Hand-over after the visit to a company that rents serving robots to restaurants, runs them itself and pays for every repair.

They want a restaurant food delivery robot: an enclosed carrier with three levels that finds its own way from kitchen to table. Staff send it from a touch screen, and food is taken out from either side. They expect to take 1,000 a year.

**Load.** 15 kg on each level, 45 kg in all. Their serving trays are 380 x 360 mm. Two levels must take dishes 280 mm tall, the third 180 mm.

**Rooms.** Gaps between tables narrow to 600 mm, and it must turn round in a 750 mm aisle. Top speed is 1.2 m/s. Floors are tile, mopped during service, with square edges of 8 mm, door sills of 20 mm bevelled 1 in 2, and ramps of 1 in 20. Some rooms have an open stair, and it must stop before the edge. Guests lean on it, so 25 N at the screen from any side must not lift a wheel. Soup will be spilt on it.

**Power.** 24 V, 100 W on average, 6 hours between charges. Their docks are already installed: two sprung contacts, one 30 mm above the other, midway 135 mm above the floor, plus on top.

**Upkeep.** One technician with hand tools changes the battery in ten minutes with the robot standing. A waiter must be able to push a dead robot aside. It may weigh 75 kg at most, because two people load it into a van.

**Money.** Factory cost is to stay under 3,500 euros. We are a sheet-metal and plastics shop that assembles catering machines. There is 90,000 euros for all tooling, and final assembly has three benches, so sub-assemblies must be built apart.

**Design reasoning**

**What the floor asks of the wheels**

I allow 73 kg for the robot, 5 of them ballast, so it weighs 118 kg laden, or 1,158 N. The hardest steady case is pulling away up the 1 in 20 ramp: 58 N of slope, about 23 N of rolling drag at 2 %, and 59 N to gather speed at 0.5 m/s². That makes 140 N.

The 750 mm aisle settles where the driven wheels go. With the drive axle 100 mm from one end of a body about 570 long, the far corner would swing at roughly 485 mm and need a 970 aisle. With two driven wheels at mid-length, steering by their difference in speed, the base swings at 306. The farthest point is the overhanging head at 335, so it turns in 670. Four twin-wheel castors carry the corners, 260 apart across and 364 along.

Each driven wheel is a bought 6.5 inch hub servo with tyre, encoder and spring-applied brake, without a reducer. The ramp case needs 140 N / 2 x 0.0825 m = 5.8 N m a wheel, against 7 rated. At 139 rpm the 165 mm tyre runs 1.2 m/s. The brakes hold 2 x 8 / 0.0825 = 194 N without power, against 58 N on the ramp. Each castor is rated for 75 kg and carries about 21.

**Sharing the weight between tyres and castors**

Six wheels on a rigid plate would leave the drive tyres hanging whenever the castors stand on a sill. So each hub rides on a trailing arm, pivoted 98 mm ahead of the axle and pressed down by a coil-over damper. The arm lets the wheel rise 25 mm and drop 17.

How hard to press is a compromise. The spring gives 27 N/mm x 10.5 mm = 284 N. Through the 44:98 lever, and with the wheel's own weight, that puts 166 N on each tyre. The empty robot then keeps 716 - 332 = 384 N on its castors. At worst all four trail to one side and the lighter pair has 162 N, which resists 162 x 0.26 = 42 N m. A 25 N push at the top of the head, 1,270 high, makes 32 N m. With 500 N on the tyres the resistance would fall to about 24 N m and the robot would rock.

A diagonal push is harder, and it sets the ballast. It takes up to 75 N off one castor. Without ballast the castors would share only 335 N, and that one would carry about 68 when all four trail toward its corner. With 5 kg under the bottom plate it carries 68 x 384/335 = 78 N.

The pivot lies only 48 mm above the floor, so thrust adds 48/98 of itself to the tyre load, and braking removes as much. On mopped tile, which I take at a friction of 0.4, braking is 0.4 x 332 / (1 + 0.4 x 0.49) = 111 N. The laden robot stops from 1.2 m/s in 0.77 m, plus 0.12 m for reaction. Of the four drop sensors under the deck rim, two look forward and 16 degrees down, and see the floor about 0.93 m ahead of the front castors. On a slick film at 0.3 the stop takes about 1.10 m, so I limit the speed there to 0.8 m/s. The robot can't tell such a film beforehand, so the controller keeps that limit in every room that isn't marked on its map as free of open stairs; it then stops in about 0.5 m.

**Seeing chair legs, and keeping soup out**

A lidar on top of the head would look over chair legs and feet. I put it in the base, looking out through a 30 mm slot between top cover and deck. Only four 25 mm aluminium posts cross that slot, and they are hollow so that the harness rises inside them. A depth camera in front looks for table edges. A safety edge behind the front skirt runs round both front corners.

The slot is also where soup would get in. Rubber V-rings seal posts and lidar under the cover, and the support plate beneath has no open window over the electronics.

**Frame and cabinet**

The bottom plate is 5 mm steel and the deck plate 4 mm, both laser cut, so neither costs a die. The ballast is 320 mm of 100 x 20 steel flat bar, midway between the castors and 67 mm above the floor. Four countersunk screws hold it from above, so the battery still slides over them. Four corner columns would carry the shelves well but stand in the way of trays. Two flat columns, front and rear, leave both sides open. They are one aluminium extrusion of 120 x 26 with cable ducts in it, tied at the feet by a bar. A 150 N load near a shelf's edge, 190 mm off centre, makes 28 N m. That is 14 N m a column, or about 400 N on each of two M5 screws 36 apart.

Trays are 4 mm aluminium sheet with an upturned rear edge and a loose rubber mat. One door a side would swing at about 435 mm; two a side, hot-bent round the corners, swing at 237. They and the two end panels are 4 mm acrylic. Toughened glass would add 5.7 litres x 1.31 kg/l = 7.5 kg and take the robot to 80.5 kg.

The head holds the touch screen and leans back 25 degrees, ahead of the cabinet. On the roof its top would reach about 1,360, and a diagonal push there would take 80 N off a castor that carries 78. In front, it sets the turning circle instead.

**Where the tooling money goes**

Injection moulds for shells half a metre across would use up the 90,000 euros. Skirt, top cover, deck rim and roof are therefore vacuum formed in ABS and trimmed. That asks for taper, large radii and, in cover, rim and roof, screw holes with room for heat. Moulds go to the pieces that need ribs, bosses or a close fit: neck, both head halves, column cap and light diffuser. The swing arm is milled from 6061 block, which saves a casting die for 2,000 pieces a year.

**Power and stopping**

The battery holds 24 V x 30 Ah = 720 Wh, or 7.2 hours at 100 W. Computers, sensors, lights, contactor and released brakes take about 58 W, which leaves some 40 W for driving. Two nickel-plated brass strips on the service panel meet the dock.

The red button has two contacts. One feeds the contactor of the drives; either one, when opened, drops the driver's enable and the brakes without waiting for a controller. A quarter-turn lever at the back pulls both brakes open by Bowden cable, with no battery needed.

Motor leads leave through the hollow axles and rise in a free bend to a clip. The head's leads part at couplers on the deck, so the deck and its columns can be built on their own bench.

**Building and mending it**

The ballast is screwed to the bottom plate first. Wheel, arm and damper are built as a corner and offered up from below. Electronics, support plate and top cover follow. The deck with its columns drops on the posts; then come rim, neck, head, cabinet and doors. The skirt goes on last, in two halves, then the battery and the service panel.

For repair, four screws free the service panel and two more the battery's stop, and the pack slides out rearward by its grip. Two further screws release the skirt. Four screws from below free a wheel from its arm, once its lead and brake cable are off. The lowest tray is split down the middle, so each half slides out past the columns and bares couplers and drop sensors.

**Check against the brief**

- Payload, 15 kg a level: met for the shelves' screws, at about 430 N each with the load's direct share, against some 1,700 N at which an M5 of even the softest stainless class yields in shear; the sag of a shelf loaded at its edge is to be tested.
- Serving trays: met; each mat is 420 x 400.
- Dishes: met, with 313 mm clear on the lower levels where they go in, under the door catches, and 202 on top, under the roof's rim.
- 600 gap: met at 520 over the door handles, or 540 with 10 mm of the strips below. 750 aisle: met at 670, or 690 with them.
- Mass: to be weighed. I reckon 73 kg with the ballast, and the strips and rear edge below must fit in the 2 kg that are left.
- 1.2 m/s: met on dry and mopped tile; missed on a slick wet floor and in every room that isn't marked as free of open stairs, where it is held to 0.8. That stays open: the drop sensors must see past the 1.10 m stop, or the buyer must agree to the lower speed, which I have still to ask.
- Ramp: met at 5.8 of 7 N m, and at 140 N of thrust against 165 N of grip on mopped tile.
- 8 mm edges: to be tested. Lifting the laden front takes 413 N x 8 mm = 3.3 J, and the robot carries 5.3 J at 0.3 m/s. The small castors are the weak spot.
- 20 mm bevelled sill: to be tested; it needs about 207 N of thrust and 23 N for drag, 230 N in all, against 220 N at a friction of 0.5 and only 165 N on mopped tile, so it must take a run on either. Whether the 5.3 J at 0.3 m/s are enough has to be worked out first.
- Stair: about 0.5 m to stop from 0.8 m/s on a slick film, against 0.93 m seen; to be tested.
- 25 N at the screen: met square on, at 32 against 42 N m. A diagonal push at the top of the head takes up to 75 N off one castor, which carries 78 with the ballast. The 3 N to spare hang on the springs and the true weight, so the diagonal push is to be tested.
- Spills, pushing by hand, 100 W average and ten-minute battery change: to be tested.
- Six hours: met at 7.2 with a new pack, if the 100 W holds; missed once it has aged below 600 Wh, or 83 %. Its maker must say after how many charges that is, and the pack be changed by then or made larger.
- Dock: met, contacts 30 apart about 135 high, plus on top.
- Three benches: drives, deck and head are built apart, as asked; how the work divides over the benches has to be worked out.
- Factory cost and tooling: not costed, so neither the 3,500 nor the 90,000 euros is shown to hold; both sums must be done before release.

Two more weak spots remain. Flanks and back have no contact edge, and the head swings some 30 mm outside the base. Both can hurt a guest, so a safe stop on touch is missed there. Contact strips must cover flanks and head; how they pass the skirt's seam and the doors, and where their leads go in, has to be worked out.

The back needs an edge that can't hold the robot off its dock. One like the front one, behind the rear skirt, would feel a foot but not a chair leg. The skirt must give 2 mm to press it, and the stiff service panel, with contacts 1 mm proud of the hem, stops the leg first. Either the panel must give way too, or the edge must stand outside and clear the dock; that has to be worked out on one of their docks. How slowly the robot must turn for strips and edge to stop it gently has to be tested.

The model below doesn't have the strips or the rear edge yet. Both hold up its release.

design.py (build123d, millimetres) builds the pieces and their assembly, and ends with product, the parts list, where each made piece names the folder of its shop programs. Its other words: bodies: what moves as one, the first standing still; joins: how the copies of a body hold; joints: a tree, each at 0 in the pose drawn; stops: copies that meet at the end of a range; loops: pins that close a linkage; couples: gears, screws, belts and cables; rolls: how it runs on the floor; springs: their two ends; cables: drawn only; order: each copy with the way it comes from, and how far; show: about six seconds of the product at work; along: threaded on before the wire is fixed; carries: the load of its use; yearly: how many are made in a year; spec: the ratings, loads, sizes and flows of such a product; drives: what moves each axis; tools: tool points with their payload. Part 1 of 4:

FILE: design.py
"""Restaurant delivery robot, enclosed version with three levels. It faces -y; its left side is +x."""
import math
from functools import cache

from build123d import *


SIDES = (1, -1)  # left, right
CORNERS = ((1, -1), (-1, -1), (1, 1), (-1, 1))  # front left, front right, rear left, rear right
CLEAR = {3: 3.4, 4: 4.5, 5: 5.5, 6: 6.6, 8: 9, 10: 11}  # ISO 273 clearance holes
SUNK = {3: 6.8, 4: 9.1, 5: 11.3}  # countersinks for ISO 10642 heads
CLINCH_HOLE = 5.4  # for self-clinching nuts M4

# Base shells, vacuum formed; an inset is measured from the footprint
BASE_W, BASE_L, BASE_R = 520, 510, 140
SHELL_T = 3
SKIRT_Z, SKIRT_TOP, SKIRT_EDGE_R = 34, 210, 5
SKIRT_ROWS = ((SKIRT_Z, 0), (122, 2.5), (SKIRT_TOP, 7.5))  # height, inset; no tuck at the hem
SKIRT_OPENING = 32  # inset of the top flange's edge
SKIRT_SEAM, SKIRT_GAP = 12, 0.3  # the skirt parts at a hairline just behind the screw in each side's hem
SKIRT_TAB, SKIRT_TAB_Y, TAB_GLUE = (80, 14, 2), 30, 0.1  # on the rear half, under that screw
SKIRT_SLACK = 6  # screw holes with room for heat
V_RING = (4, 6, 0.9, 0.03)  # seals under the cover: depth, fitted height, squeeze of the lip, stretch of the bore
COVER_TOP, COVER_INSET, COVER_DRAFT, COVER_EDGE_R = 222, 5.6, 4, 4
COVER_SCREW, COVER_WASHER = (170, 160), (5.3, 20, 1.2)
TONGUE_Z, TONGUE_TOP_W, TONGUE_LOW_W, TONGUE_GAP = 183, 212, 134, 0.5
SLIT_W, SLIT_H, SLIT_Z = 90, 14, 195
SCOOP_Z, SCOOP_LOW_W, SCOOP_TOP_W, SCOOP_DEPTH = 206, 124, 190, 10
RIM_Z, RIM_TOP, RIM_INSET, RIM_DRAFT, RIM_EDGE_R = 252, 281, 7, 3, 6
RIM_OPENINGS = ((360, 390, 60), (438, 280, 22))  # under the tray: over drop sensors and couplers; over post nuts and light boards
LIGHT_L, LIGHT_H, LIGHT_Z = 222, 11, 267

# Service panel in the skirt's back, with its fittings; the battery slides out behind it
SERVICE, SERVICE_T, SERVICE_Z, SERVICE_GAP, SERVICE_SCREW = (234, 106, 8), 5, 143, 1, (106, 34)
JAMB_W, JAMB_T, JAMB_TOE, JAMB_SCREW_YS = 20, 5, 212, (220, 232)
CONTACT_Z, CONTACT_PITCH, CONTACT_SCREW_X, CONTACT_STRIP, CONTACT_SCREW_L = 135, 30, 28, (80, 10, 3), 16
CONTACT_SLEEVE, CONTACT_HOLE, CONTACT_WASHER = (3.2, 6, SERVICE_T + 0.5), 6.3, (3.2, 9, 0.8)  # the screws clamp metal only; the thickest sheet lies free between strip and washer
TERMINAL, TERMINAL_BARREL = (3.2, 6.6, 0.8), (4, 5.5, 16)  # crimp ring M3: bore, outside, thickness; diameter, from, to
FITTING_Z, BUTTON_X, SONAR_X = 180, 75, 35
BARREL_D, BARREL_HOLE, BARREL_HEAD, BARREL_NUT = 16, 16.2, 19, (19, 2.5)  # M16 x 1 panel fittings
VENT_D, VENT_PITCH, VENT_X, VENT_COUNT = 6, 12, 70, (4, 4)
FREEWHEEL_PADDLE, FREEWHEEL_LIFT, FREEWHEEL_TURN = (50, 14, 5), 2.5, 90  # a quarter turn past centre frees both brakes, and it stays there

CASTOR = (130, 182)
CASTOR_D, CASTOR_W, CASTOR_WHEEL_W, CASTOR_H, CASTOR_TRAIL = 75, 62, 21.5, 87, 20
CASTOR_STEM, CASTOR_COLLAR = (10, 15), 3

# Frame
PLATE_Z, PLATE_T, PLATE_INSET = CASTOR_H, 5, 12
PLATE_TOP = PLATE_Z + PLATE_T
BALLAST, BALLAST_SCREW = (100, 320, 20), (30, 120)  # flat bar of 5 kg: a diagonal push at the head then lifts no castor
WHEEL_BAY_X, WHEEL_BAY_L = 185, 196
ARM_BAY = (144.5, -79, 38)  # inner edge, front, back
LEAD_BAY_W = 50
SUPPORT_T, SUPPORT_INSET = 2, 16
SUPPORT_TOP = SKIRT_TOP - SHELL_T
SUPPORT_Z = SUPPORT_TOP - SUPPORT_T
WALL_X, WALL_T, WALL_L, WALL_FOOT_X, WALL_HEAD_X = 120, 5, 200, 145, 186
WALL_FOOT_SCREWS = [(137, y) for y in (-75, -40, 40, 75)]
WALL_HEAD_SCREWS = [(166, y) for y in (-85, 0, 85)]
WALL_WINDOW = (120, 44, 12)
CLIP_Y, CLIP_Z = 80, 160
CLIP_BORE, CLIP_W, CLIP_T, CLIP_HOLE, CLIP_SCREW, CLIP_END = 7, 10, 1.2, 4.4, 11, 16  # nylon P-clip 7
POST, POST_D = (197, 118), 25
POST_THREAD, POST_NOSE, POST_BORE, POST_BORE_DEPTH, POST_TAP_DEPTH = 20, 11, 13, 100, 18
POST_WINDOW, POST_WINDOW_Z = (36, 12), 184
DOWEL, POST_DOWEL_R, POST_DOWEL_HOLE = (4, 10), 8.3, (4.2, 6)  # ISO 2338, pressed into the bottom plate; they clock the posts and the forks
POST_NUT = (27, 6)
THIN_T, GUARD_T = 2, 3  # small brackets; those that take knocks
HEM_Z, HEM_TAB_X, HEM_TAB_W, HEM_TAB_SCREW = 42, 222, 24, (232, 111)
BUMPER_BAR, BUMPER_STRIP, BUMPER_INSET = 10, (10, 9), 16  # the rail's square; the safety edge's depth and height; the rail's face. The skirt stands 2 off the edge
BUMPER_WRAP, BUMPER_TAIL, BUMPER_SCREW_X, BUMPER_SCREW_ANGLES = 80, 10, 60, (25, 70)  # degrees round each front corner
GROMMET_HOLE, GROMMET_BORE = 14, 10
GROMMET = (-205, -165)

# Hub servo wheel, 6.5 inch, with its brake; heights run along the axle from the tyre's middle outward
TRACK, TYRE_D, TYRE_W, TYRE_EDGE_R = 430, 165, 45, 7
AXLE_Z = TYRE_D / 2
HUB_D, HUB_NOSE = 142, (38, 25)
STATOR, BRAKE, HUB_GAP = (120, -5, 16), (100, -26, -9), 1  # diameter, from, to
AXLE_D, AXLE_TIP, AXLE_PLAY, AXLE_COLLAR_D = 17, 20, 0.05, 22
AXLE_CLAMP_D, AXLE_FLAT, AXLE_BORE, MOTOR_LEAD_D = 16, 6.5, 8, 7
RELEASE_BAR, RELEASE_RADII, RELEASE_REACH, RELEASE_SWING = (10, 3), (22, 30, 64), 22, 10  # the brake's hand release: radii of the cable's bracket, the pin and the cable
RELEASE_PIN_D, BOWDEN_D, BOWDEN_R = 2, 4, 30

# Suspension
ARM_X, ARM_W = 166, 32
PIVOT_Y, PIVOT_Z, PIVOT_BOSS_R = -98, 48, 12  # as low as the ground clearance lets it lie: thrust and braking change a tyre's load by half their force
ARM_UP, ARM_DOWN = 16, 10  # degrees: the wheel rises over a sill of 25, and drops 17 to stay on the floor while the castors stand on it
ARM_BUMP = 9  # degrees: the bump rubber bears from a rise of 15 on
ARM_CROWN_Z, ARM_BELLY_Z, ARM_BACK_Z, ARM_CORNER_R = 101, 59, 85, 6.5
ARM_SLOT = (30, 13)
CAP_W, CAP_T, CAP_L, CAP_SCREW, CAP_GAP, CAP_TAP_DEPTH = 30, 10, 46, (9, 16), 0.3, 13  # its screws take 3 N m
BUSH = (10, 12, 10, 18, 1)  # bore, outside, length, flange, its thickness
SHOULDER_L = 40
FORK_T, FORK_L, FORK_PLAY, FORK_SCREW = 5, 32, 0.5, (8, 10)
FORK_BORES, FORK_DOWEL_HOLE = (10.05, 8.2), 4.1  # for the shoulder, for its thread; the dowels hold the wheel square within 0.3 degrees
FORK_GAP = ARM_W + 2 * BUSH[4] + FORK_PLAY
DAMPER_Y, DAMPER_Z, DAMPER_L = -54, 72, 110
EYE_D, EYE_W, PIN_D, PIN_HEAD = 16, 12, 8, (12, 3)
PIN_PLAY, PIN_GROOVE, PIN_TIP = 0.06, (6, 0.8), 2  # groove for DIN 6799 6
SPRING_WIRE, SPRING_D, SPRING_COILS, SPRING_FREE, SPRING_L, SPRING_Z = 4.5, 34, 6, 70.5, 60, 27  # 27 N/mm and 285 N: each tyre bears 166 N, and over half of the empty robot's weight stays on the castors
BUMP_RUBBER_L, SPRING_SEAT_T = 12, 3
CLEVIS_L, CLEVIS_WEB, CLEVIS_H, CLEVIS_SCREW_Y = 36, 8, 30, 12
CLEVIS_MITRE = 12  # degrees: its ends slant inward from the top, so that a freed brake's lever passes at full rise
AXLE_END = ARM_X - ARM_W / 2 - TRACK / 2

# Battery and electronics
BATTERY, BATTERY_Y, BATTERY_PLAY = (136, 210, 74), 110, 1
BATTERY_GRIP, BATTERY_SOCKET, BATTERY_FACE_Z = (64, 20, 18), (48, 12), 54  # finger pocket; the socket's x and the pitch of its poles
BATTERY_PAD, PAD_T, PAD_SQUEEZE, PAD_Z = (56, 32, 4), 5, 1.5, 22
TUNNEL_FOOT, TUNNEL_FOOT_W, TUNNEL_SCREW = 22, 28, (85, 62)
STOP_W, STOP_TOP, STOP_SCREW, STOP_TONGUE, STOP_SLOT = 60, 98, (18, 90), (30, 4), (31, 5.5)  # the plates that shut the tunnel's ends
DRIVER, DRIVER_Y, DRIVER_SCREW = (150, 97, 31), -160, (70, 35)
FUSE_BOX, FUSE_BOX_AT, FUSE_PITCH, FUSE_SCREW_Y = (30, 56, 26), (96, -7), 19, 33
CONTACTOR, CONTACTOR_AT, CONTACTOR_STUD, CONTACTOR_SCREW_Y = (38, 47), (94, -78), (9, 8), 24
SENSE_FUSE, SENSE_FUSE_AT, SENSE_FUSE_PITCH, SENSE_FUSE_SCREW_Y = (12, 24, 22), (119, -126), 14, 17
BOARD, BOARD_T, POWER_BOARD_T, BOARD_LIFT, BOARD_SCREW = (176, 100), 1.6, 2, 40, (83, 45)
PLUGS = {"battery": (66, -18), "dock": (62, 20), "main switch": (66, 40), "freewheel": (50, 40), "left brake": (70, -40), "right brake": (58, -40), "contactor": (42, -40),
         "head": (6, -40), "stop": (-9, -40), "computer": (-25, -40), "link": (-41, -40), "front drop": (-58, -40), "bumper": (-71, -40), "driver": (-78, -18),
         "right light": (-78, 0), "left light": (-78, 16), "doors": (-67, 40), "rear drop": (-52, 40), "right sonar": (-SONAR_X, 40), "left sonar": (SONAR_X, 40)}  # on the board
COMPUTER, COMPUTER_Y, COMPUTER_SCREW = (136, 84, 40), -54, (62, 30)
CASE_FLANGE = (12, 2)
SPEAKER, SPEAKER_W, SPEAKER_PITCH, SPEAKER_HOLE = (100, 128), 52, 42, 46
DEPTH_CAMERA, DEPTH_CAMERA_FACE, DEPTH_CAMERA_TILT, DEPTH_CAMERA_SCREW_X = (90, 25, 18), (-243, SLIT_Z), 5, 22.5  # it sees the floor from 0.4 m on, and a table's edge down to 0.7 m
CAMERA_BRACKET_W, CAMERA_BRACKET_SCREW = 60, (18, -190)
LIDAR_Y, LIDAR_D, LIDAR_H, LIDAR_PITCH, LIDAR_LEAD_Y = -45, 64, 42, 36, -62
LIDAR_PLATE, LIDAR_PLATE_SCREW, LIDAR_WELL = (96, 96, 8), 40, 78  # the lidar comes out downward on its plate

# Deck
DECK_Z, DECK_T, DECK_INSET = 254, 4, 12
DECK_TOP = DECK_Z + DECK_T
DECK_NOTCH = (212, 204)  # under each light board: inner edge, length
KEEL_W, KEEL_SCREW_X, KEEL_SCREW_YS, KEEL_TAP_DEPTH = 50, 15, (90, 170), 15
KEEL_H, KEEL_TRAY_Y = RIM_TOP - DECK_TOP, 130
DECK_STANDOFF, DECK_STANDOFF_H = (180, 170), RIM_TOP - SHELL_T - DECK_TOP
DROP_SENSOR, DROP_SCREW_X, DROP_LEAD_HOLE = (42, 18, 12), 16, 8
DROP_Y, DROP_Z, DROP_TILT = 155, 12, 16
DROP_BRACKET_W, DROP_BRACKET_SCREW, DROP_NOTCH = 44, (12, 136), (30, 178)
COUPLER, COUPLER_Y, COUPLER_SOCKET, COUPLER_PIN = (18, 24, 18), -160, (15, 4, 6), (2, 5)  # the contacts' diameter and pitch
LIGHT_BOARD, LIGHT_SCREW_X, LIGHT_PLUG_X, LIGHT_BOSS_H, LENS_T = (200, 14), 75, 91, 6, 1.5
GLUE_LINE, RIM_WALL_TAPER = 0.25, 0.5  # the formed wall thickens toward its top

# Columns, of one extruded section
COLUMN_W, COLUMN_T, COLUMN_R, COLUMN_Y = 120, 26, 12, 227
COLUMN_IN = COLUMN_Y - COLUMN_T / 2
FRONT_TOP, REAR_TOP = 990, 960
COLUMN_WALL, COLUMN_BACK_WALL, COLUMN_CORE_W, COLUMN_DUCT = 2.5, 5, 51, (28.5, 46)
COLUMN_PORT_X, COLUMN_PORT_D, COLUMN_TAP_DEPTH = 51, 4.2, 18
COLUMN_LEAD_X, COLUMN_LEAD_Z = 37, 271
DOOR_LEAD, DOOR_LEAD_D, DOOR_GROMMET = (-39.5, 604), 2.5, (7, 4)  # the door switches' lead enters the front column under the lower shelf; hole and bore
COLUMN_SCREW_X, COLUMN_ACCESS_D = 18, 11
MOULD_T, MOULD_DRAFT = 2.5, 1

# Trays
TRAY_T, TRAY_PITCH, TRAY_W, TRAY_R, TRAY_END = 4, 330, 440, 45, 208
LEVELS = [RIM_TOP + k * TRAY_PITCH for k in range(3)]  # undersides
LIP_W, LIP_H, LIP_R = 300, 15, 5
DECK_TRAY = (460, 474, 110)
DECK_TRAY_SEAM = 0.4  # it parts over the keel, under the mat, so that each half slides out through the open doors
MAT, MAT_Y = (420, 400, 1, 50), -3
BRACKET_W, BRACKET_REACH, BRACKET_H, BRACKET_T, BRACKET_SCREW_DROP = 64, 50, 20, 6, 13
TRAY_SCREW = (20, 176)  # under the mat

# Head and neck
HEAD_W, HEAD_H, HEAD_R, HEAD_DEPTH, HEAD_BACK_R, HEAD_DRAFT = 296, 198, 56, 42, 28, 3
HEAD_Y, HEAD_Z, HEAD_TILT = -273, 1180, 25
GLASS_T, GLASS_MARGIN = 3, 3
BEZEL_T = GLASS_T + MOULD_T
SCREEN = (229, 149, 5)  # 10.1 inch module
HEAD_SCREW, HEAD_BOSS_Z = (126, 36), -18
HEAD_BOARD, HEAD_BOARD_SCREW, HEAD_BOARD_LIFT = (120, 70), (55, 30), 8
HEAD_BRACKET_SCREWS = [(x, y) for x in (-45, 45) for y in (-33, 10)]
HEAD_PAD, HEAD_PAD_Y = (108, 60, 8), -11.5
HEAD_LEAD, HEAD_LEAD_D = (COLUMN_LEAD_X, -52), 16
MIC_Y, MIC_PITCH, MIC_PORT, MIC_BOARD = 62, 35, 4, (120, 12, 3)
ANTENNA, ANTENNA_X = (16, 60, 0.8), 90
HEAD_BRACKET_W, HEAD_BRACKET_T, HEAD_BRACKET_Z, HEAD_BRACKET_KNEE = 48, 5, 945, 1080
STEM_SCREWS = [(x, z) for x in (-14, 14) for z in (964, 981)]
NECK_ROWS = ((FRONT_TOP, 60, -240, 11), (1008, 61, -244, 12), (1026, 63, -250, 14), (1044, 68, -258, 17),
             (1060, 76, -268, 20), (1072, 87, -279, 23), (1081, 100, -291, 26), (1088, 116, -304, 28))  # height, half width, front, radius
NECK_BACK, NECK_BACK_R, NECK_BACK_DRAFT, NECK_TOP, NECK_GAP = -216, 11, 0.6, 1214, 1.5
NECK_OPENING = (88, 17)
STOP_Z, LENS_Z, DIMPLE = 1056, 1011, 0.1
DIMPLE_DS, DIMPLE_BLEND = (21, 28), 8.5  # the flats round the button and the lens

# Cabinet
PANE_T, CABINET_W, CABINET_R = 4, 468, 55
CABINET_Z, CABINET_TOP, ROOF_TOP, ROOF_T, ROOF_EDGE_R = 288, 1146, 1162, 3.2, 5
PANEL_W, DOOR_GAP, DOOR_MEET = 286, 5, 3
HINGE_ZS, HINGE_H, HINGE_LEAF, HINGE_JAW, HINGE_BACK, HINGE_OFF = (384, 717, 1050), 25, 32, 6, 2, 7
HINGE_X, HINGE_SCREW_X, DOOR_OPEN = (PANEL_W + DOOR_GAP) / 2, 17.5, 95
SLOT, SLOT_XS, SLOT_ZS = (45, 5), (76, 98), (576, 1021)
PANEL_SCREW_ZS = (320, 660, 890)  # behind the column
PANEL_ACCESS_D = 11  # the head's screws come out through the front panel
HANDLE_L, HANDLE_D, HANDLE_OUT, HANDLE_R, HANDLE_Y, HANDLE_Z = 226, 8, 22, 8, 16, 777
CATCH, CATCH_Y, CATCH_SCREW, STRIKE = (36, 22, 12), 22, (13, 16), (30, 1.2, 11)
CATCH_X = CABINET_W / 2 - PANE_T - STRIKE[1]
ROOF_BRACKET_X, ROOF_BRACKET_W, ROOF_BRACKET_LEG, ROOF_SCREW_OFF = 90, 24, 32, 23

UP, DOWN, FRONT, BACK = (0, 0, 1), (0, 0, -1), (0, -1, 0), (0, 1, 0)
STAND = (Align.CENTER, Align.CENTER, Align.MIN)
HANG = (Align.CENTER, Align.CENTER, Align.MAX)


def tan(degrees):
    return math.tan(math.radians(degrees))


def four(x, y, y0=0):
    return [(sx * x, y0 + sy * y) for sx, sy in CORNERS]


def pair(x, y):
    return [(s * x, y) for s in SIDES]


def both_sides(points):
    return [(s * x, y) for s in SIDES for x, y in points]


def at(origin, way=UP, x=None):
    """A place whose z points along way."""
    return Location(Plane(origin, x_dir=x, z_dir=way))


def rounded(width, length, radius, z=0):
    with BuildSketch(Plane.XY.offset(z)) as outline:
        RectangleRounded(width, length, radius)
    return outline.sketch


def footprint(inset, z=0):
    return rounded(BASE_W - 2 * inset, BASE_L - 2 * inset, BASE_R - inset, z)


def bent(points, thickness, radius, plane):
    """The side view of a bent strip, from the corners of its middle line."""
    points = [Vector(p) for p in points]
    ways = [(b - a).normalized() for a, b in zip(points, points[1:])]
    turns = list(zip(ways[:1] + ways, ways + ways[-1:]))
    mitres = [Vector(-(a + b).Y, (a + b).X) * (thickness / 2 / (1 + a.dot(b))) for a, b in turns]
    with BuildSketch(plane) as strip:
        Polygon(*[p - m for p, m in zip(points, mitres)], *[p + m for p, m in zip(points, mitres)][::-1], align=None)
        for p, m, (a, b) in list(zip(points, mitres, turns))[1:-1]:
            inward = m if a.cross(b).Z > 0 else -m
            fillet(strip.vertices().sort_by_distance(p + inward)[0], radius)
            fillet(strip.vertices().sort_by_distance(p - inward)[0], radius + thickness)
    return strip.sketch


def turned(*points):
    """A half section of (diameter, height) corners, to revolve about z. A third number rounds its corner."""
    with BuildSketch(Plane.XZ) as section:
        Polygon(*[(d / 2, z) for d, z, *_ in points], align=None)
        for d, z, radius in [p for p in points if len(p) == 3]:
            fillet(section.vertices().sort_by_distance((d / 2, z))[0], radius)
    return section.sketch


def slab(width, length, radius, height, draft, edge_r):
    """A drafted block on z = 0 with a rounded top edge: the outside or the room of a shallow shell."""
    narrow = height * tan(draft)
    with BuildPart() as block:
        loft([rounded(width, length, radius), rounded(width - 2 * narrow, length - 2 * narrow, radius - narrow, height)], ruled=True)
        fillet(block.edges().group_by(Axis.Z)[-1], edge_r)
    return block.part


def surface(body, start, way):
    """Where a ray first meets a body, as a place whose z is the outward normal there."""
    point, normal = min(body.find_intersection_points(Axis(start, way)), key=lambda hit: (hit[0] - Vector(start)).length)
    return at(point, normal if normal.dot(Vector(way)) < 0 else -normal, Vector(way).cross(Vector(UP)))


# ---------------------------------------------------------------- base shells (heights from the floor)

@cache
def skirt_body(wall=0):
    rows = [footprint(inset + wall, z) for z, inset in SKIRT_ROWS]
    with BuildPart() as body:
        loft(rows)
        if wall:
            split(bisect_by=Plane.XY.offset(SKIRT_TOP - wall), keep=Keep.BOTTOM)
        fillet(body.edges().group_by(Axis.Z)[-1], SKIRT_EDGE_R - wall)
    return body.part


def service_opening():
    width, height, radius = SERVICE
    with BuildSketch(Plane.XZ) as opening:
        with Locations((0, SERVICE_Z)):
            RectangleRounded(width + 2 * SERVICE_GAP, height + 2 * SERVICE_GAP, radius + SERVICE_GAP)
    return opening.sketch


def tongue_corners(gap=0):
    """Half the outline of the cover's tongue in x and z: its low corner, then a point of its flank above the skirt."""
    run = (TONGUE_TOP_W - TONGUE_LOW_W) / 2 / (SKIRT_TOP - TONGUE_Z)
    half = TONGUE_LOW_W / 2 + gap * (math.hypot(1, run) - run)
    return (half, TONGUE_Z - gap), (half + run * (SKIRT_TOP + 1 - TONGUE_Z + gap), SKIRT_TOP + 1)


def tongue(gap=0):
    (x0, z0), (x1, z1) = tongue_corners(gap)
    with BuildSketch(Plane.XZ) as outline:
        Polygon((-x0, z0), (x0, z0), (x1, z1), (-x1, z1), align=None)
    return outline.sketch


def skirt_half(side):
    """The front (-1) or the rear (1) of the shell. Its flange slides in between the support plate and the cover."""
    outside, room = skirt_body(), skirt_body(SHELL_T)
    with BuildPart() as half:
        add(outside)
        add(room, mode=Mode.SUBTRACT)
        extrude(footprint(SKIRT_OPENING, SKIRT_TOP), amount=-2 * SHELL_T, mode=Mode.SUBTRACT)
        split(bisect_by=Plane((0, SKIRT_SEAM + side * SKIRT_GAP / 2, 0), z_dir=(0, side, 0)))
    return half.part


@cache
def on_hem(side):
    return surface(skirt_body(), (side * BASE_W, 0, HEM_Z), (-side, 0, 0))


def make_front_skirt():
    half, seats = skirt_half(-1), [on_hem(s) for s in SIDES]
    with BuildPart() as skirt:
        add(half)
        extrude(tongue(TONGUE_GAP), amount=BASE_L, dir=FRONT, mode=Mode.SUBTRACT)
        with Locations(*seats):
            CounterSinkHole(CLEAR[3] / 2, SUNK[3] / 2, 2 * SHELL_T, 90)
    return skirt.part


def make_rear_skirt():
    half = skirt_half(1)
    with BuildPart() as skirt:
        add(half)
        extrude(service_opening(), amount=BASE_L, dir=BACK, mode=Mode.SUBTRACT)
    return skirt.part


def make_skirt_tab():
    with BuildPart() as tab:
        with BuildSketch():
            with Locations((SKIRT_TAB_Y, 0)):
                RectangleRounded(*SKIRT_TAB)
            Circle(CLEAR[3] / 2, mode=Mode.SUBTRACT)
        extrude(amount=SHELL_T)
    return tab.part


@cache
def on_service(x, z):
    """A place on the service panel, which lies flush in the skirt."""
    return surface(skirt_body(), (0, BASE_L, SERVICE_Z), FRONT) * Pos(-x, z - SERVICE_Z)


def make_service_panel():
    with BuildPart() as panel:
        with BuildSketch():
            RectangleRounded(*SERVICE)
            for d, points in ((BARREL_HOLE, both_sides([(x, FITTING_Z - SERVICE_Z) for x in (BUTTON_X, SONAR_X)])), (SKIRT_SLACK, four(*SERVICE_SCREW)),
                              (CONTACT_HOLE, four(CONTACT_SCREW_X, CONTACT_PITCH / 2, CONTACT_Z - SERVICE_Z))):
                with Locations(*points):
                    Circle(d / 2, mode=Mode.SUBTRACT)
            with Locations(*pair(VENT_X, CONTACT_Z - SERVICE_Z)):
                with GridLocations(VENT_PITCH, VENT_PITCH, *VENT_COUNT):
                    Circle(VENT_D / 2, mode=Mode.SUBTRACT)
        extrude(amount=-SERVICE_T)
    return panel.part


def make_service_jamb():
    t, low = JAMB_T, PLATE_TOP + JAMB_T / 2
    middle = on_service(0, SERVICE_Z) * Pos(0, 0, -SERVICE_T - t / 2)
    top, up = (middle * Pos(0, SERVICE_SCREW[1] + JAMB_W / 2)).position, middle.y_axis.direction
    with BuildPart() as jamb:
        extrude(bent([(JAMB_TOE, low), (top.Y - (top.Z - low) * up.Y / up.Z, low), (top.Y, top.Z)], t, t, Plane.YZ), amount=JAMB_W / 2, both=True)
        with Locations(*[middle * Pos(0, s * SERVICE_SCREW[1]) for s in SIDES]):
            Hole(4 / 2, t)
        with Locations(*[(0, y, low) for y in JAMB_SCREW_YS]):
            Hole(CLEAR[5] / 2, t)
    return jamb.part


def cover_front(z):
    return -BASE_L / 2 + COVER_INSET + (z - TONGUE_Z) * tan(COVER_DRAFT)


@cache
def cover_body(wall=0, below=0):
    """The top cover before trimming, with the scoop over the camera's slit."""
    inset, depth = COVER_INSET + wall - below * tan(COVER_DRAFT), SCOOP_DEPTH
    block = slab(BASE_W - 2 * inset, BASE_L - 2 * inset, BASE_R - inset, COVER_TOP - wall - TONGUE_Z + below, COVER_DRAFT, COVER_EDGE_R - wall)
    levels = []
    for share in (-0.2, 1.3):
        z = SCOOP_Z + share * (COVER_TOP - SCOOP_Z)
        half = (SCOOP_LOW_W + share * (SCOOP_TOP_W - SCOOP_LOW_W)) / 2 - share * 2 * depth + wall / 2
        floor = cover_front(z) + share * depth + 1.2 * wall
        with BuildSketch(Plane.XY.offset(z)) as level:
            Polygon((half, floor), (-half, floor), (-half - 6 * depth, floor - 3 * depth), (half + 6 * depth, floor - 3 * depth), align=None)
        levels.append(level.sketch)
    with BuildPart() as body:
        add(block.moved(Pos(0, 0, TONGUE_Z - below)))
        loft(levels, ruled=True, mode=Mode.SUBTRACT)
    return body.part


def cover_holes():
    return [(POST_D + 2, four(*POST)), (LIDAR_D + 2, [(0, LIDAR_Y)]), (SKIRT_SLACK, four(*COVER_SCREW))]


def make_top_cover():
    outside, room = cover_body(), cover_body(SHELL_T, 1)
    with BuildPart() as kept:
        with Locations((0, 0, SKIRT_TOP)):
            Box(BASE_W, BASE_L, COVER_TOP, align=STAND)
        extrude(tongue(), amount=BASE_L / 2, dir=FRONT)
    with BuildPart() as cover:
        add(outside)
        add(room, mode=Mode.SUBTRACT)
        add(kept.part, mode=Mode.INTERSECT)
        with BuildSketch(Plane.XZ):
            with Locations((0, SLIT_Z)):
                SlotOverall(SLIT_W, SLIT_H)
        extrude(amount=BASE_L, mode=Mode.SUBTRACT)
        for d, points in cover_holes():
            with Locations(*[(x, y, COVER_TOP) for x, y in points]):
                Hole(d / 2, 2 * SHELL_T)
    return cover.part


def make_camera_window():
    with BuildPart() as window:
        with BuildSketch():
            SlotOverall(SLIT_W - 0.3, SLIT_H - 0.3)
        extrude(amount=THIN_T)
    return window.part


@cache
def rim_body(wall=0, below=0):
    inset = RIM_INSET + wall - below * tan(RIM_DRAFT)
    block = slab(BASE_W - 2 * inset, BASE_L - 2 * inset, BASE_R - inset, RIM_TOP - wall - RIM_Z + below, RIM_DRAFT, RIM_EDGE_R - wall)
    return block.moved(Pos(0, 0, RIM_Z - below))


def rim_opening():
    with BuildSketch() as opening:
        for size in RIM_OPENINGS:
            RectangleRounded(*size)
        Rectangle(KEEL_W + 8, 2 * COLUMN_Y)
        with Locations((0, COLUMN_Y), (0, -COLUMN_Y)):
            RectangleRounded(COLUMN_W + 1.6, COLUMN_T + 1.6, COLUMN_R + 0.8)
    return opening.sketch


def make_deck_rim():
    outside, room = rim_body(), rim_body(SHELL_T, 1)
    with BuildPart() as rim:
        add(outside)
        add(room, mode=Mode.SUBTRACT)
        extrude(rim_opening(), amount=2 * RIM_TOP, mode=Mode.SUBTRACT)
        with Locations(*four(*DECK_STANDOFF)):
            Hole(SKIRT_SLACK / 2, 2 * RIM_TOP)
        with BuildSketch(Plane.YZ):
            with Locations((0, LIGHT_Z)):
                SlotOverall(LIGHT_L, LIGHT_H)
        extrude(amount=BASE_W, both=True, mode=Mode.SUBTRACT)
    return rim.part


def diffuser_room():
    with BuildPart() as room:
        with BuildSketch(Plane.XY.offset(-LENS_T)):
            SlotOverall(LIGHT_L - 1 - 2 * LENS_T, LIGHT_H - 0.8 - 2 * LENS_T)
        extrude(amount=SHELL_T, taper=2)
        fillet(room.edges().group_by(Axis.Z)[-1], LENS_T / 3)
    return room.part


def make_light_diffuser():
    """Its flange lies inside the rim on z = 0; the lens fills the slot."""
    room = diffuser_room()
    with BuildPart() as diffuser:
        with BuildSketch(Plane.XY.offset(-LENS_T)):
            RectangleRounded(LIGHT_L + 6, LIGHT_H + 5, 3)
        extrude(amount=LENS_T, taper=2)
        with BuildSketch():
            SlotOverall(LIGHT_L - 1, LIGHT_H - 0.8)
        extrude(amount=SHELL_T, taper=2)
        add(room, mode=Mode.SUBTRACT)
        with Locations(*[(x, y, -LIGHT_BOSS_H) for x, y in pair(LIGHT_SCREW_X, 0)]):  # screw bosses
            Cone(2.2, 2.35, LIGHT_BOSS_H + SHELL_T - LENS_T, align=STAND)
            Hole(0.9, LIGHT_BOSS_H + SHELL_T - LENS_T)
    return diffuser.part


def make_charging_contact():
    with BuildPart() as strip:
        with BuildSketch():
            SlotOverall(*CONTACT_STRIP[:2])
        extrude(amount=CONTACT_STRIP[2])
        with Locations(*[(x, y, CONTACT_STRIP[2]) for x, y in pair(CONTACT_SCREW_X, 0)]):
            CounterSinkHole(CLEAR[3] / 2, SUNK[3] / 2, counter_sink_angle=90)
    return strip.part


# ---------------------------------------------------------------- columns and trays

def column_section():
    """The cabinet lies at +y. The middle chamber takes the screws, the side ducts the harness."""
    inner, outer = COLUMN_DUCT
    with BuildSketch() as section:
        RectangleRounded(COLUMN_W, COLUMN_T, COLUMN_R)
        with Locations((0, (COLUMN_WALL - COLUMN_BACK_WALL) / 2)):
            RectangleRounded(COLUMN_CORE_W, COLUMN_T - COLUMN_WALL - COLUMN_BACK_WALL, 1, mode=Mode.SUBTRACT)
        with Locations(*pair((inner + outer) / 2, 0)):
            RectangleRounded(outer - inner, COLUMN_T - 2 * COLUMN_WALL, 3, mode=Mode.SUBTRACT)
        with Locations(*pair(COLUMN_PORT_X, 0)):
            Circle(COLUMN_PORT_D / 2, mode=Mode.SUBTRACT)
    return section.sketch


def on_column(x, z):
    return at((x, COLUMN_T / 2, z - DECK_TOP), BACK)


def column_taps():
    heights = [z - BRACKET_SCREW_DROP for z in LEVELS[1:]] + list(PANEL_SCREW_ZS)
    return [on_column(s * COLUMN_SCREW_X, z) for s in SIDES for z in heights]


def column(top):
    with BuildPart() as post:
        extrude(column_section(), amount=top - DECK_TOP)
        with Locations(*pair(COLUMN_PORT_X, 0)):
            Hole(5 / 2, COLUMN_TAP_DEPTH)
        with Locations(*column_taps()):
            Hole(5 / 2, 2 * COLUMN_BACK_WALL)
        with Locations(*[on_column(s * KEEL_SCREW_X, DECK_TOP + KEEL_H / 2) for s in SIDES]):
            Hole(CLEAR[5] / 2, 2 * COLUMN_BACK_WALL)
            with Locations((0, 0, -COLUMN_T)):  # the screws go in from outside, under the rim
                Hole(COLUMN_ACCESS_D / 2, 2 * COLUMN_WALL)
    return post.part


def make_rear_column():
    return column(REAR_TOP)


def make_front_column():
    plain = column(FRONT_TOP)
    with BuildPart() as post:
        add(plain)
        with Locations(*[(x, y, FRONT_TOP - DECK_TOP) for x, y in pair(COLUMN_PORT_X, 0)]):
            Hole(5 / 2, COLUMN_TAP_DEPTH)
        with Locations(*[on_column(s * COLUMN_LEAD_X, COLUMN_LEAD_Z) for s in SIDES]):
            Hole(GROMMET_HOLE / 2, 2 * COLUMN_WALL)
        with Locations(on_column(*DOOR_LEAD)):
            Hole(DOOR_GROMMET[0] / 2, 2 * COLUMN_WALL)
        with Locations(*[on_column(x, z) for x, z in STEM_SCREWS]):
            CounterSinkHole(CLEAR[4] / 2, SUNK[4] / 2, 2 * COLUMN_BACK_WALL, 90)
    return post.part


CAP_STEP = 0.2  # the cap stands back from the column's faces


def dome(wall):
    """The round top of the rear column, with a little draft."""
    radius, half, sink = COLUMN_W / 2 - wall, COLUMN_T / 2 - wall, COLUMN_W / 2 * tan(MOULD_DRAFT)
    with BuildPart() as body:
        with BuildSketch(Plane.XY.offset(-sink)):
            with Locations((0, 0)):
                RectangleRounded(2 * radius, 2 * half, COLUMN_R - wall)
            split(bisect_by=Plane.YZ)
        revolve(axis=Axis((0, 0, -sink), BACK))
        with BuildSketch(Plane.YZ):
            Polygon((-half, 0), (half, 0), (half - sink, COLUMN_W / 2), (sink - half, COLUMN_W / 2), align=None)
        extrude(amount=COLUMN_W, both=True, mode=Mode.INTERSECT)
    return body.part


def make_column_cap():
    outside, room, clip = dome(CAP_STEP), dome(MOULD_T), dome(MOULD_T / 2)
    spigot = COLUMN_T - 2 * COLUMN_WALL - 0.4
    with BuildPart() as ribs:
        with BuildSketch():
            with Locations(*pair(sum(COLUMN_DUCT) / 2, 0)):
                Rectangle(1.4, 2 * COLUMN_T)
        extrude(amount=COLUMN_W, taper=-0.55)
        add(clip, mode=Mode.INTERSECT)
    with BuildPart() as cap:
        add(outside)
        add(room, mode=Mode.SUBTRACT)
        add(ribs.part)
        with BuildSketch():  # tongues that go into the column's ducts
            with Locations(*pair(sum(COLUMN_DUCT) / 2, 0)):
                Rectangle(1.4, spigot)
        extrude(amount=-10, taper=0.5)
    return cap.part


def tray(outline, screws):
    """A flat tray with an upturned rear edge."""
    root = TRAY_END - LIP_R - TRAY_T
    middle = TRAY_END - TRAY_T / 2
    with BuildPart() as sheet:
        extrude(outline, amount=TRAY_T)
        split(bisect_by=Plane((0, root - 1, 0), z_dir=FRONT))
        extrude(bent([(root - 2, TRAY_T / 2), (middle, TRAY_T / 2), (middle, TRAY_T + LIP_H)], TRAY_T, LIP_R, Plane.YZ), amount=LIP_W / 2, both=True)
        fillet(sheet.edges().filter_by(Axis.Y).group_by(Axis.Z)[-1], 5)
        for d, points in screws:
            with Locations(*[(x, y, TRAY_T) for x, y in points]):
                CounterSinkHole(CLEAR[d] / 2, SUNK[d] / 2, counter_sink_angle=90)
    return sheet.part


def catch_screws():
    return [(sx * (CATCH_X - CATCH_SCREW[1]), sy * CATCH_Y + k * CATCH_SCREW[0]) for sx, sy in CORNERS for k in SIDES]


def make_shelf():
    length = 2 * TRAY_END - LIP_R - TRAY_T - 1
    plain = tray(rounded(TRAY_W, length, TRAY_R).moved(Pos(0, length / 2 - TRAY_END)), [(4, four(*TRAY_SCREW))])
    with BuildPart() as shelf:
        add(plain)
        with Locations(*catch_screws()):
            Hole(3 / 2)
    return shelf.part


def deck_tray_half(side):
    with BuildSketch() as outline:
        RectangleRounded(*DECK_TRAY)
        with Locations((0, -COLUMN_Y - COLUMN_R)):
            RectangleRounded(COLUMN_W + 2, COLUMN_T + 2 * COLUMN_R + 2, COLUMN_R + 1, mode=Mode.SUBTRACT)
    whole = tray(outline.sketch, [(4, deck_tray_screws())])
    with BuildPart() as half:
        add(whole)
        split(bisect_by=Plane((side * DECK_TRAY_SEAM / 2, 0, 0), z_dir=(side, 0, 0)))
    return half.part


def make_left_deck_tray():
    return deck_tray_half(1)


def make_right_deck_tray():
    return deck_tray_half(-1)


def keel_top_screws():
    return four(KEEL_SCREW_X, KEEL_TRAY_Y)


def deck_tray_screws():
    return four(*DECK_STANDOFF) + keel_top_screws()


def make_tray_mat():
    with BuildPart() as mat:
        extrude(rounded(MAT[0], MAT[1], MAT[3]), amount=MAT[2])
    return mat.part


def bracket_section():
    """In y and z: the column lies at y = 0, the shelf on z = 0."""
    with BuildSketch(Plane.YZ) as section:
        Polygon((0, 0), (0, -BRACKET_H), (BRACKET_T, -BRACKET_H), (BRACKET_T, -BRACKET_T), (BRACKET_REACH, -BRACKET_T), (BRACKET_REACH, 0), align=None)
        fillet(section.vertices(), 1)
    return section.sketch


def make_shelf_bracket():
    with BuildPart() as bracket:
        extrude(bracket_section(), amount=BRACKET_W / 2, both=True)
        with Locations(*pair(TRAY_SCREW[0], COLUMN_IN - TRAY_SCREW[1])):
            Hole(4 / 2)
        with Locations(*[at((s * COLUMN_SCREW_X, 0, -BRACKET_SCREW_DROP), BACK) for s in SIDES]):
            Hole(CLEAR[5] / 2)
    return bracket.part


# ---------------------------------------------------------------- head (its face on z = 0) and neck

HEAD = at((0, HEAD_Y, HEAD_Z), (0, -math.cos(math.radians(HEAD_TILT)), math.sin(math.radians(HEAD_TILT))), (1, 0, 0))
HEAD_FLOOR = MOULD_T - HEAD_DEPTH
ROOT_R, NECK_GATE, GATE_WELL = 0.6, (56.5, -COLUMN_Y, FRONT_TOP), 0.6


def head_outline(inset, z):
    return rounded(HEAD_W - 2 * inset, HEAD_H - 2 * inset, HEAD_R - inset, z)


@cache
def head_bowl(wall=0):
    block = slab(HEAD_W - 2 * wall, HEAD_H - 2 * wall, HEAD_R - wall, HEAD_DEPTH - BEZEL_T - wall, HEAD_DRAFT, HEAD_BACK_R - wall)
    return block.moved(at((0, 0, -BEZEL_T), DOWN, (1, 0, 0)))


def head_towers():
    """Screw wells that rise from the back."""
    with BuildPart() as towers:
        with Locations(*[(x, y, HEAD_BOSS_Z) for x, y in four(*HEAD_SCREW)]):
            Cone(5.7, 5.2, HEAD_DEPTH + HEAD_BOSS_Z + 1, align=HANG)
    return towers.part


def boss_roots(part, z):
    return [edge for edge in part.edges().filter_by(GeomType.CIRCLE).filter_by_position(Axis.Z, z - 0.01, z + 0.01) if edge.is_closed and edge.radius > 2]


def make_head_back():
    outside, room, towers = head_bowl(), head_bowl(MOULD_T), head_towers()
    with BuildPart() as shell:
        add(outside)
        add(room - towers, mode=Mode.SUBTRACT)
        with Locations(*[(x, y, HEAD_BOSS_Z - 2) for x, y in four(*HEAD_SCREW)]):
            Cone(3.9, 3.4, HEAD_DEPTH + HEAD_BOSS_Z, align=HANG, mode=Mode.SUBTRACT)
            Hole(CLEAR[3] / 2, 3)
        with Locations(*[(x, y, HEAD_FLOOR + HEAD_BOARD_LIFT) for x, y in four(*HEAD_BOARD_SCREW)]):  # board bosses
            Cone(3, 2.85, HEAD_BOARD_LIFT, align=HANG)
            Hole(1.15, HEAD_BOARD_LIFT + 0.6)
        fillet(boss_roots(shell, HEAD_FLOOR), ROOT_R)
        for d, points in ((CLEAR[4], HEAD_BRACKET_SCREWS), (HEAD_LEAD_D, pair(*HEAD_LEAD)), (MIC_PORT, [((k - 1.5) * MIC_PITCH, MIC_Y) for k in range(4)])):
            with Locations(*[(x, y, HEAD_FLOOR) for x, y in points]):
                Hole(d / 2, 2 * MOULD_T)
    return shell.part


def make_head_front():
    lip = MOULD_T + 0.4
    with BuildPart() as bezel:
        loft([head_outline(0, -BEZEL_T), head_outline(0.3, 0)], ruled=True)
        loft([head_outline(GLASS_MARGIN - 0.4, -GLASS_T), head_outline(GLASS_MARGIN - 0.6, 0)], ruled=True, mode=Mode.SUBTRACT)
        loft([head_outline(lip, -BEZEL_T), head_outline(lip + 0.2, -BEZEL_T - 3)], ruled=True)  # locating lip
        loft([head_outline(lip + 1.6, -BEZEL_T), head_outline(lip + 1.4, -BEZEL_T - 3)], ruled=True, mode=Mode.SUBTRACT)
        loft([rounded(SCREEN[0] + 2, SCREEN[1] + 2, 2, -BEZEL_T), rounded(SCREEN[0] + 2.3, SCREEN[1] + 2.3, 2.15, -GLASS_T)], ruled=True, mode=Mode.SUBTRACT)
        with Locations(*[(x, y, HEAD_BOSS_Z) for x, y in four(*HEAD_SCREW)]):  # screw bosses
            Cone(2.8, 3, -HEAD_BOSS_Z - BEZEL_T, align=STAND)
            Cone(1.16, 1.03, -HEAD_BOSS_Z - BEZEL_T, align=STAND, mode=Mode.SUBTRACT)
        fillet(boss_roots(bezel, -BEZEL_T), ROOT_R)
    return bezel.part


def neck_section(z, half, front, radius, wall=0):
    """Four round corners joined by straights: wide in front, as narrow as the column behind."""
    rise = z - FRONT_TOP
    fore = Vector(half - radius, front + radius)
    aft = Vector(COLUMN_W / 2 + rise * tan(MOULD_DRAFT) - NECK_BACK_R, NECK_BACK + rise * tan(NECK_BACK_DRAFT) - NECK_BACK_R)
    way = aft - fore
    flank = math.degrees(math.atan2(way.Y, way.X) - math.acos((radius - NECK_BACK_R) / way.length))
    with BuildSketch(Plane.XY.offset(z + 0.6 * wall)) as section:
        with BuildLine():
            first = CenterArc(fore, radius - wall, -90, flank + 90)
            second = CenterArc(aft, NECK_BACK_R - wall, flank, 90 - flank)
            Line(first @ 1, second @ 0)
            mirror(about=Plane.YZ)
            for end in (first @ 0, second @ 1):
                Line(end, (-end.X, end.Y))
        make_face()
    return section.sketch


@cache
def neck_body(wall=0):
    """The flare under the head, and the web that runs on up its back."""
    z, half, front, radius = NECK_ROWS[-1]
    grow = (NECK_TOP - z) * tan(MOULD_DRAFT)
    rows = [neck_section(*row, wall) for row in NECK_ROWS]
    top = neck_section(NECK_TOP, half + 2.5 * grow, front - grow / 2, radius, wall)
    with BuildPart() as body:
        loft(rows)
        loft([rows[-1], top], ruled=True)
        if wall:
            split(bisect_by=Plane.XY.offset(FRONT_TOP + wall))
    return body.part


@cache
def on_neck(z, wall=0):
    return surface(neck_body(wall), (0, 2 * HEAD_Y, z), BACK)


def neck_wall(z):
    seat = on_neck(z)
    return (surface(neck_body(MOULD_T), seat.position, -seat.z_axis.direction).position - seat.position).length


@cache
def head_shadow():
    """The room that the head takes from the neck."""
    bowl = head_bowl(-NECK_GAP)
    with BuildPart() as room:
        add(bowl)
        with Locations((0, 0, -BEZEL_T)):
            Box(2 * HEAD_W, 4 * HEAD_H, HEAD_H, align=STAND)
    return room.part.moved(HEAD)


def neck_opening():
    with BuildPart() as opening:
        with Locations((0, NECK_BACK - MOULD_T - 0.3 - NECK_OPENING[1] / 2, FRONT_TOP)):
            add(extrude(rounded(*NECK_OPENING, 3), amount=2 * MOULD_T, mode=Mode.PRIVATE))
        with Locations(*[(x, y, FRONT_TOP) for x, y in pair(COLUMN_PORT_X, -COLUMN_Y)]):
            Cylinder(CLEAR[5] / 2, 2 * MOULD_T, align=STAND)
    return opening.part


@cache
def neck_as_moulded():
    outside, room, shadow, opening = neck_body(), neck_body(MOULD_T), head_shadow(), neck_opening()
    seats = [on_neck(z) for z in (STOP_Z, LENS_Z)]
    with BuildPart() as neck:
        add(outside)
        add(room, mode=Mode.SUBTRACT)
        add(shadow, mode=Mode.SUBTRACT)
        add(opening, mode=Mode.SUBTRACT)
        with Locations(NECK_GATE):  # a well for the gate's scar
            Cone(2.4, 2.1, GATE_WELL, align=STAND, mode=Mode.SUBTRACT)
        for seat, d in zip(seats, DIMPLE_DS):  # flat dimples under the button and the lens, open toward the mould's pull
            with Locations(seat * Pos(0, 0, -DIMPLE)):
                Cone(d / 2, d / 2 + DIMPLE_BLEND, -0.75 * DIMPLE_BLEND * seat.z_axis.direction.Z, align=STAND, mode=Mode.SUBTRACT)
    return neck.part


def make_neck():
    moulded, seats = neck_as_moulded(), [on_neck(z) for z in (STOP_Z, LENS_Z)]
    with BuildPart() as neck:
        add(moulded)
        with Locations(*seats):
            Hole(BARREL_HOLE / 2, 3 * MOULD_T)
    return neck.part


def on_head(x, y, z):
    return (HEAD * Pos(x, y, z)).position


def make_head_bracket():
    t = HEAD_BRACKET_T
    y = -COLUMN_IN - COLUMN_BACK_WALL - t / 2
    ends = [on_head(0, v, -HEAD_DEPTH - t / 2) for v in (-55, HEAD_PAD_Y)]
    with BuildPart() as bracket:
        extrude(bent([(y, HEAD_BRACKET_Z), (y, HEAD_BRACKET_KNEE), *[(p.Y, p.Z) for p in ends]], t, t, Plane.YZ), amount=HEAD_BRACKET_W / 2, both=True)
        with BuildSketch(Plane(HEAD * Pos(0, HEAD_PAD_Y, -HEAD_DEPTH))):
            RectangleRounded(*HEAD_PAD)
        extrude(amount=-t)
        with Locations(*[at((x, y, z), BACK) for x, z in STEM_SCREWS], *[HEAD * Pos(x, v, -HEAD_DEPTH - t / 2) for x, v in HEAD_BRACKET_SCREWS]):
            Hole(4 / 2, t)
    return bracket.part


# ---------------------------------------------------------------- cabinet

def make_rear_panel():
    """Flat, with the floor at y = 0 and the column's side on z = 0."""
    with BuildPart() as panel:
        with BuildSketch():
            with Locations((0, (CABINET_Z + CABINET_TOP) / 2)):
                RectangleRounded(PANEL_W, CABINET_TOP - CABINET_Z, 2)
            with Locations(*both_sides([(x, z) for x in SLOT_XS for z in SLOT_ZS])):
                SlotOverall(*SLOT, rotation=90, mode=Mode.SUBTRACT)
            with Locations(*[(0, z - BRACKET_H / 2) for z in LEVELS[1:]]):  # the shelf brackets bear on the column itself
                RectangleRounded(BRACKET_W + 4, BRACKET_H + 4, 3, mode=Mode.SUBTRACT)
            with Locations(*both_sides([(COLUMN_SCREW_X, z) for z in PANEL_SCREW_ZS])):
                Circle(7 / 2, mode=Mode.SUBTRACT)
            with Locations(*both_sides([(HINGE_X - HINGE_SCREW_X, z) for z in HINGE_ZS] + [(ROOF_BRACKET_X, ROOF_TOP - ROOF_T - ROOF_SCREW_OFF)])):
                Circle(5.2 / 2, mode=Mode.SUBTRACT)
        extrude(amount=PANE_T)
    return panel.part

def make_front_panel():
    plain = make_rear_panel()
    with BuildPart() as panel:
        add(plain)
        with Locations(*STEM_SCREWS):
            Hole(PANEL_ACCESS_D / 2)
        with BuildSketch():  # the lower bracket's window runs on past the door switches' grommet
            with Locations((-DOOR_LEAD[0], LEVELS[1] - BRACKET_H / 2)):
                RectangleRounded(BRACKET_H + 4, BRACKET_H + 4, 3)
        extrude(amount=PANE_T, mode=Mode.SUBTRACT)
    return panel.part


def door(hand):
    """It wraps a front corner, from the hinges to the middle of the side."""
    x, y = hand * (CABINET_W - PANE_T) / 2, PANE_T / 2 - COLUMN_IN
    line = [(hand * (PANEL_W / 2 + DOOR_GAP), y), (x, y), (x, -DOOR_MEET / 2)]
    with BuildPart() as pane:
        extrude(bent(line, PANE_T, CABINET_R - PANE_T, Plane.XY.offset(CABINET_Z)), amount=CABINET_TOP - CABINET_Z, dir=UP)
        with Locations(*[at((hand * (HINGE_X + HINGE_SCREW_X), y, z), BACK) for z in HINGE_ZS]):
            Hole(5.2 / 2, PANE_T)
        with Locations(*[at((x, -HANDLE_Y, HANDLE_Z + s * HANDLE_L / 2), (1, 0, 0)) for s in SIDES]):
            Hole(5 / 2, PANE_T)
    return pane.part


def make_left_door():
    return door(1)


def make_right_door():
    return door(-1)


def make_door_handle():
    """A bow of rod; its tapped feet stand on z = 0."""
    with BuildPart() as handle:
        with BuildLine(Plane.XZ):
            FilletPolyline((-HANDLE_L / 2, 0), (-HANDLE_L / 2, HANDLE_OUT), (HANDLE_L / 2, HANDLE_OUT), (HANDLE_L / 2, 0), radius=HANDLE_R)
        with BuildSketch():
            with Locations((-HANDLE_L / 2, 0)):
                Circle(HANDLE_D / 2)
        sweep()
        with Locations(*pair(HANDLE_L / 2, 0)):
            Hole(4 / 2, HANDLE_D - 1)
    return handle.part


ROOF_Z = CABINET_TOP + 2


@cache
def roof_body(wall=0, below=0):
    inset = wall - below * tan(RIM_DRAFT)
    block = slab(CABINET_W - 2 * inset, 2 * (COLUMN_IN - inset), CABINET_R - inset, ROOF_TOP - wall - ROOF_Z + below, RIM_DRAFT, ROOF_EDGE_R - wall)
    return block.moved(Pos(0, 0, -below))


def roof_screws():
    return four(ROOF_BRACKET_X, COLUMN_IN - PANE_T - ROOF_SCREW_OFF)


def make_roof():
    outside, room = roof_body(), roof_body(SHELL_T, 1).moved(Pos(0, 0, SHELL_T - ROOF_T))  # the sheet thins most in the sides
    with BuildPart() as roof:
        add(outside)
        add(room, mode=Mode.SUBTRACT)
        with Locations(*roof_screws()):
            Hole(SKIRT_SLACK / 2)
    return roof.part


def make_roof_bracket():
    """The panel lies at y = 0, the roof on z = 0."""
    t, leg = THIN_T, ROOF_BRACKET_LEG
    with BuildPart() as bracket:
        extrude(bent([(t / 2, -leg), (t / 2, -t / 2), (leg, -t / 2)], t, t, Plane.YZ), amount=ROOF_BRACKET_W / 2, both=True)
        with Locations((0, ROOF_SCREW_OFF, 0), at((0, 0, -ROOF_SCREW_OFF), BACK)):
            Hole(CLINCH_HOLE / 2, 2 * t)
    return bracket.part


# ---------------------------------------------------------------- frame

def bottom_plate_taps():
    return {3: speaker_screws() + four(*BOARD_SCREW, DRIVER_Y), 4: case_screws() + four(*TUNNEL_SCREW, BATTERY_Y) + four(*HEM_TAB_SCREW), 5: jamb_screws()}


def case_screws():
    ends = [(x, y + s * reach) for (x, y), reach in ((FUSE_BOX_AT, FUSE_SCREW_Y), (CONTACTOR_AT, CONTACTOR_SCREW_Y), (SENSE_FUSE_AT, SENSE_FUSE_SCREW_Y)) for s in SIDES]
    return four(*DRIVER_SCREW, DRIVER_Y) + four(*COMPUTER_SCREW, COMPUTER_Y) + ends


def dowels():
    return four(ARM_X, FORK_SCREW[1], PIVOT_Y) + four(POST[0] + POST_DOWEL_R, POST[1])


def round_the_corner(inset, angle):
    """A point on the front left corner, so many degrees from straight ahead."""
    return Vector(BASE_W / 2 - BASE_R, BASE_R - BASE_L / 2) + Vector(0, inset - BASE_R).rotate(Axis.Z, angle)


def bumper_screws():
    middle = BUMPER_INSET + BUMPER_BAR / 2
    return both_sides([(BUMPER_SCREW_X, middle - BASE_L / 2)] + [tuple(round_the_corner(middle, angle))[:2] for angle in BUMPER_SCREW_ANGLES])


def jamb_screws():
    return both_sides([(SERVICE_SCREW[0], y) for y in JAMB_SCREW_YS])


def speaker_screws():
    return both_sides([(SPEAKER[0] + x, y) for x, y in four(SPEAKER_PITCH / 2, SPEAKER_PITCH / 2, SPEAKER[1])])


def fork_screws():
    return both_sides([(ARM_X + x, y) for x, y in four(*FORK_SCREW, PIVOT_Y)])


def make_bottom_plate():
    inner, front, back = ARM_BAY
    with BuildPart() as plate:
        with BuildSketch() as outline:
            add(footprint(PLATE_INSET))
            for s in SIDES:  # bays for the wheel, the arm and the motor's lead
                for x, y0, y1 in ((WHEEL_BAY_X, -WHEEL_BAY_L / 2, WHEEL_BAY_L / 2), (inner, front, back), (WALL_X, -LEAD_BAY_W / 2, LEAD_BAY_W / 2)):
                    with Locations((s * (x + BASE_W / 4), (y0 + y1) / 2)):
                        Rectangle(BASE_W / 2, y1 - y0, mode=Mode.SUBTRACT)
            fillet(outline.vertices().filter_by(lambda v: abs(v.Y) <= WHEEL_BAY_L / 2 + 0.1), 4)
            with Locations(*[(0, BATTERY_Y + s * (TUNNEL_L / 2 + GUARD_T - STOP_SLOT[1] / 2)) for s in SIDES]):
                RectangleRounded(*STOP_SLOT, 0.5, mode=Mode.SUBTRACT)
            for d, points in ((CLEAR[8], four(*POST)), (CLEAR[10], four(*CASTOR)), (CLEAR[5], both_sides(WALL_FOOT_SCREWS) + fork_screws()),
                              (CLEAR[4], bumper_screws()), (DOWEL[0], dowels()), (SPEAKER_HOLE, pair(*SPEAKER)), (GROMMET_HOLE, [GROMMET]), *bottom_plate_taps().items()):
                with Locations(*points):
                    Circle(d / 2, mode=Mode.SUBTRACT)
        extrude(amount=PLATE_T)
        with Locations(*[(x, y, PLATE_T) for x, y in four(*BALLAST_SCREW)]):  # flush, under the battery and the driver
            CounterSinkHole(CLEAR[4] / 2, SUNK[4] / 2, counter_sink_angle=90)
    return plate.part


def make_ballast():
    """It hangs under the bottom plate, with its top on z = 0."""
    with BuildPart() as bar:
        Box(*BALLAST, align=HANG)
        with Locations(*four(*BALLAST_SCREW)):
            Hole(4 / 2, 12)
    return bar.part


def clevis_screws():
    return [(ARM_X, DAMPER_Y + s * CLEVIS_SCREW_Y) for s in SIDES]


def make_side_wall():
    """A channel that opens toward the wheel; it is the same both ways along y, and serves either side."""
    t, x, high = WALL_T, WALL_X + WALL_T / 2, SUPPORT_Z - PLATE_TOP
    with BuildPart() as wall:
        extrude(bent([(WALL_FOOT_X, t / 2), (x, t / 2), (x, high - t / 2), (WALL_HEAD_X, high - t / 2)], t, t, Plane.XZ), amount=WALL_L / 2, both=True)
        with BuildSketch(Plane.YZ):
            RectangleRounded(LEAD_BAY_W, 44, 6)
            with Locations((0, high / 2 + 8)):
                RectangleRounded(*WALL_WINDOW)
        extrude(amount=BASE_W, mode=Mode.SUBTRACT)
        with Locations(*WALL_FOOT_SCREWS, *[(x, y, high) for x, y in WALL_HEAD_SCREWS]):
            Hole(5 / 2, t)
        with Locations(*[(x, s * y, high) for x, y in clevis_screws() for s in SIDES]):
            Hole(CLEAR[4] / 2, t)
        with Locations(*[at((x, s * CLIP_Y, CLIP_Z - CLIP_SCREW - PLATE_TOP), (1, 0, 0)) for s in SIDES]):
            Hole(4 / 2, t)
    return wall.part


def make_support_plate():
    """It has no opening over the electrics but the lidar's, which that one's plate shuts."""
    with BuildPart() as plate:
        with BuildSketch():
            add(footprint(SUPPORT_INSET))
            for d, points in ((POST_D + 1.5, four(*POST)), (CLEAR[5], both_sides(WALL_HEAD_SCREWS)), (10, both_sides(clevis_screws())),
                              (CLINCH_HOLE, four(*COVER_SCREW) + sensor_screws()), (LIDAR_WELL, [(0, LIDAR_Y)])):
                with Locations(*points):
                    Circle(d / 2, mode=Mode.SUBTRACT)
        extrude(amount=SUPPORT_T)
    return plate.part


def sensor_screws():
    return four(LIDAR_PLATE_SCREW, LIDAR_PLATE_SCREW, LIDAR_Y) + pair(*CAMERA_BRACKET_SCREW)


def make_lidar_plate():
    with BuildPart() as plate:
        extrude(rounded(*LIDAR_PLATE), amount=THIN_T)
        for d, points in ((CLEAR[4], four(LIDAR_PLATE_SCREW, LIDAR_PLATE_SCREW)), (CLEAR[3], four(LIDAR_PITCH / 2, LIDAR_PITCH / 2)), (GROMMET_HOLE, [(0, LIDAR_LEAD_Y - LIDAR_Y)])):
            with Locations(*points):
                Hole(d / 2)
    return plate.part


POST_L = DECK_Z - PLATE_TOP
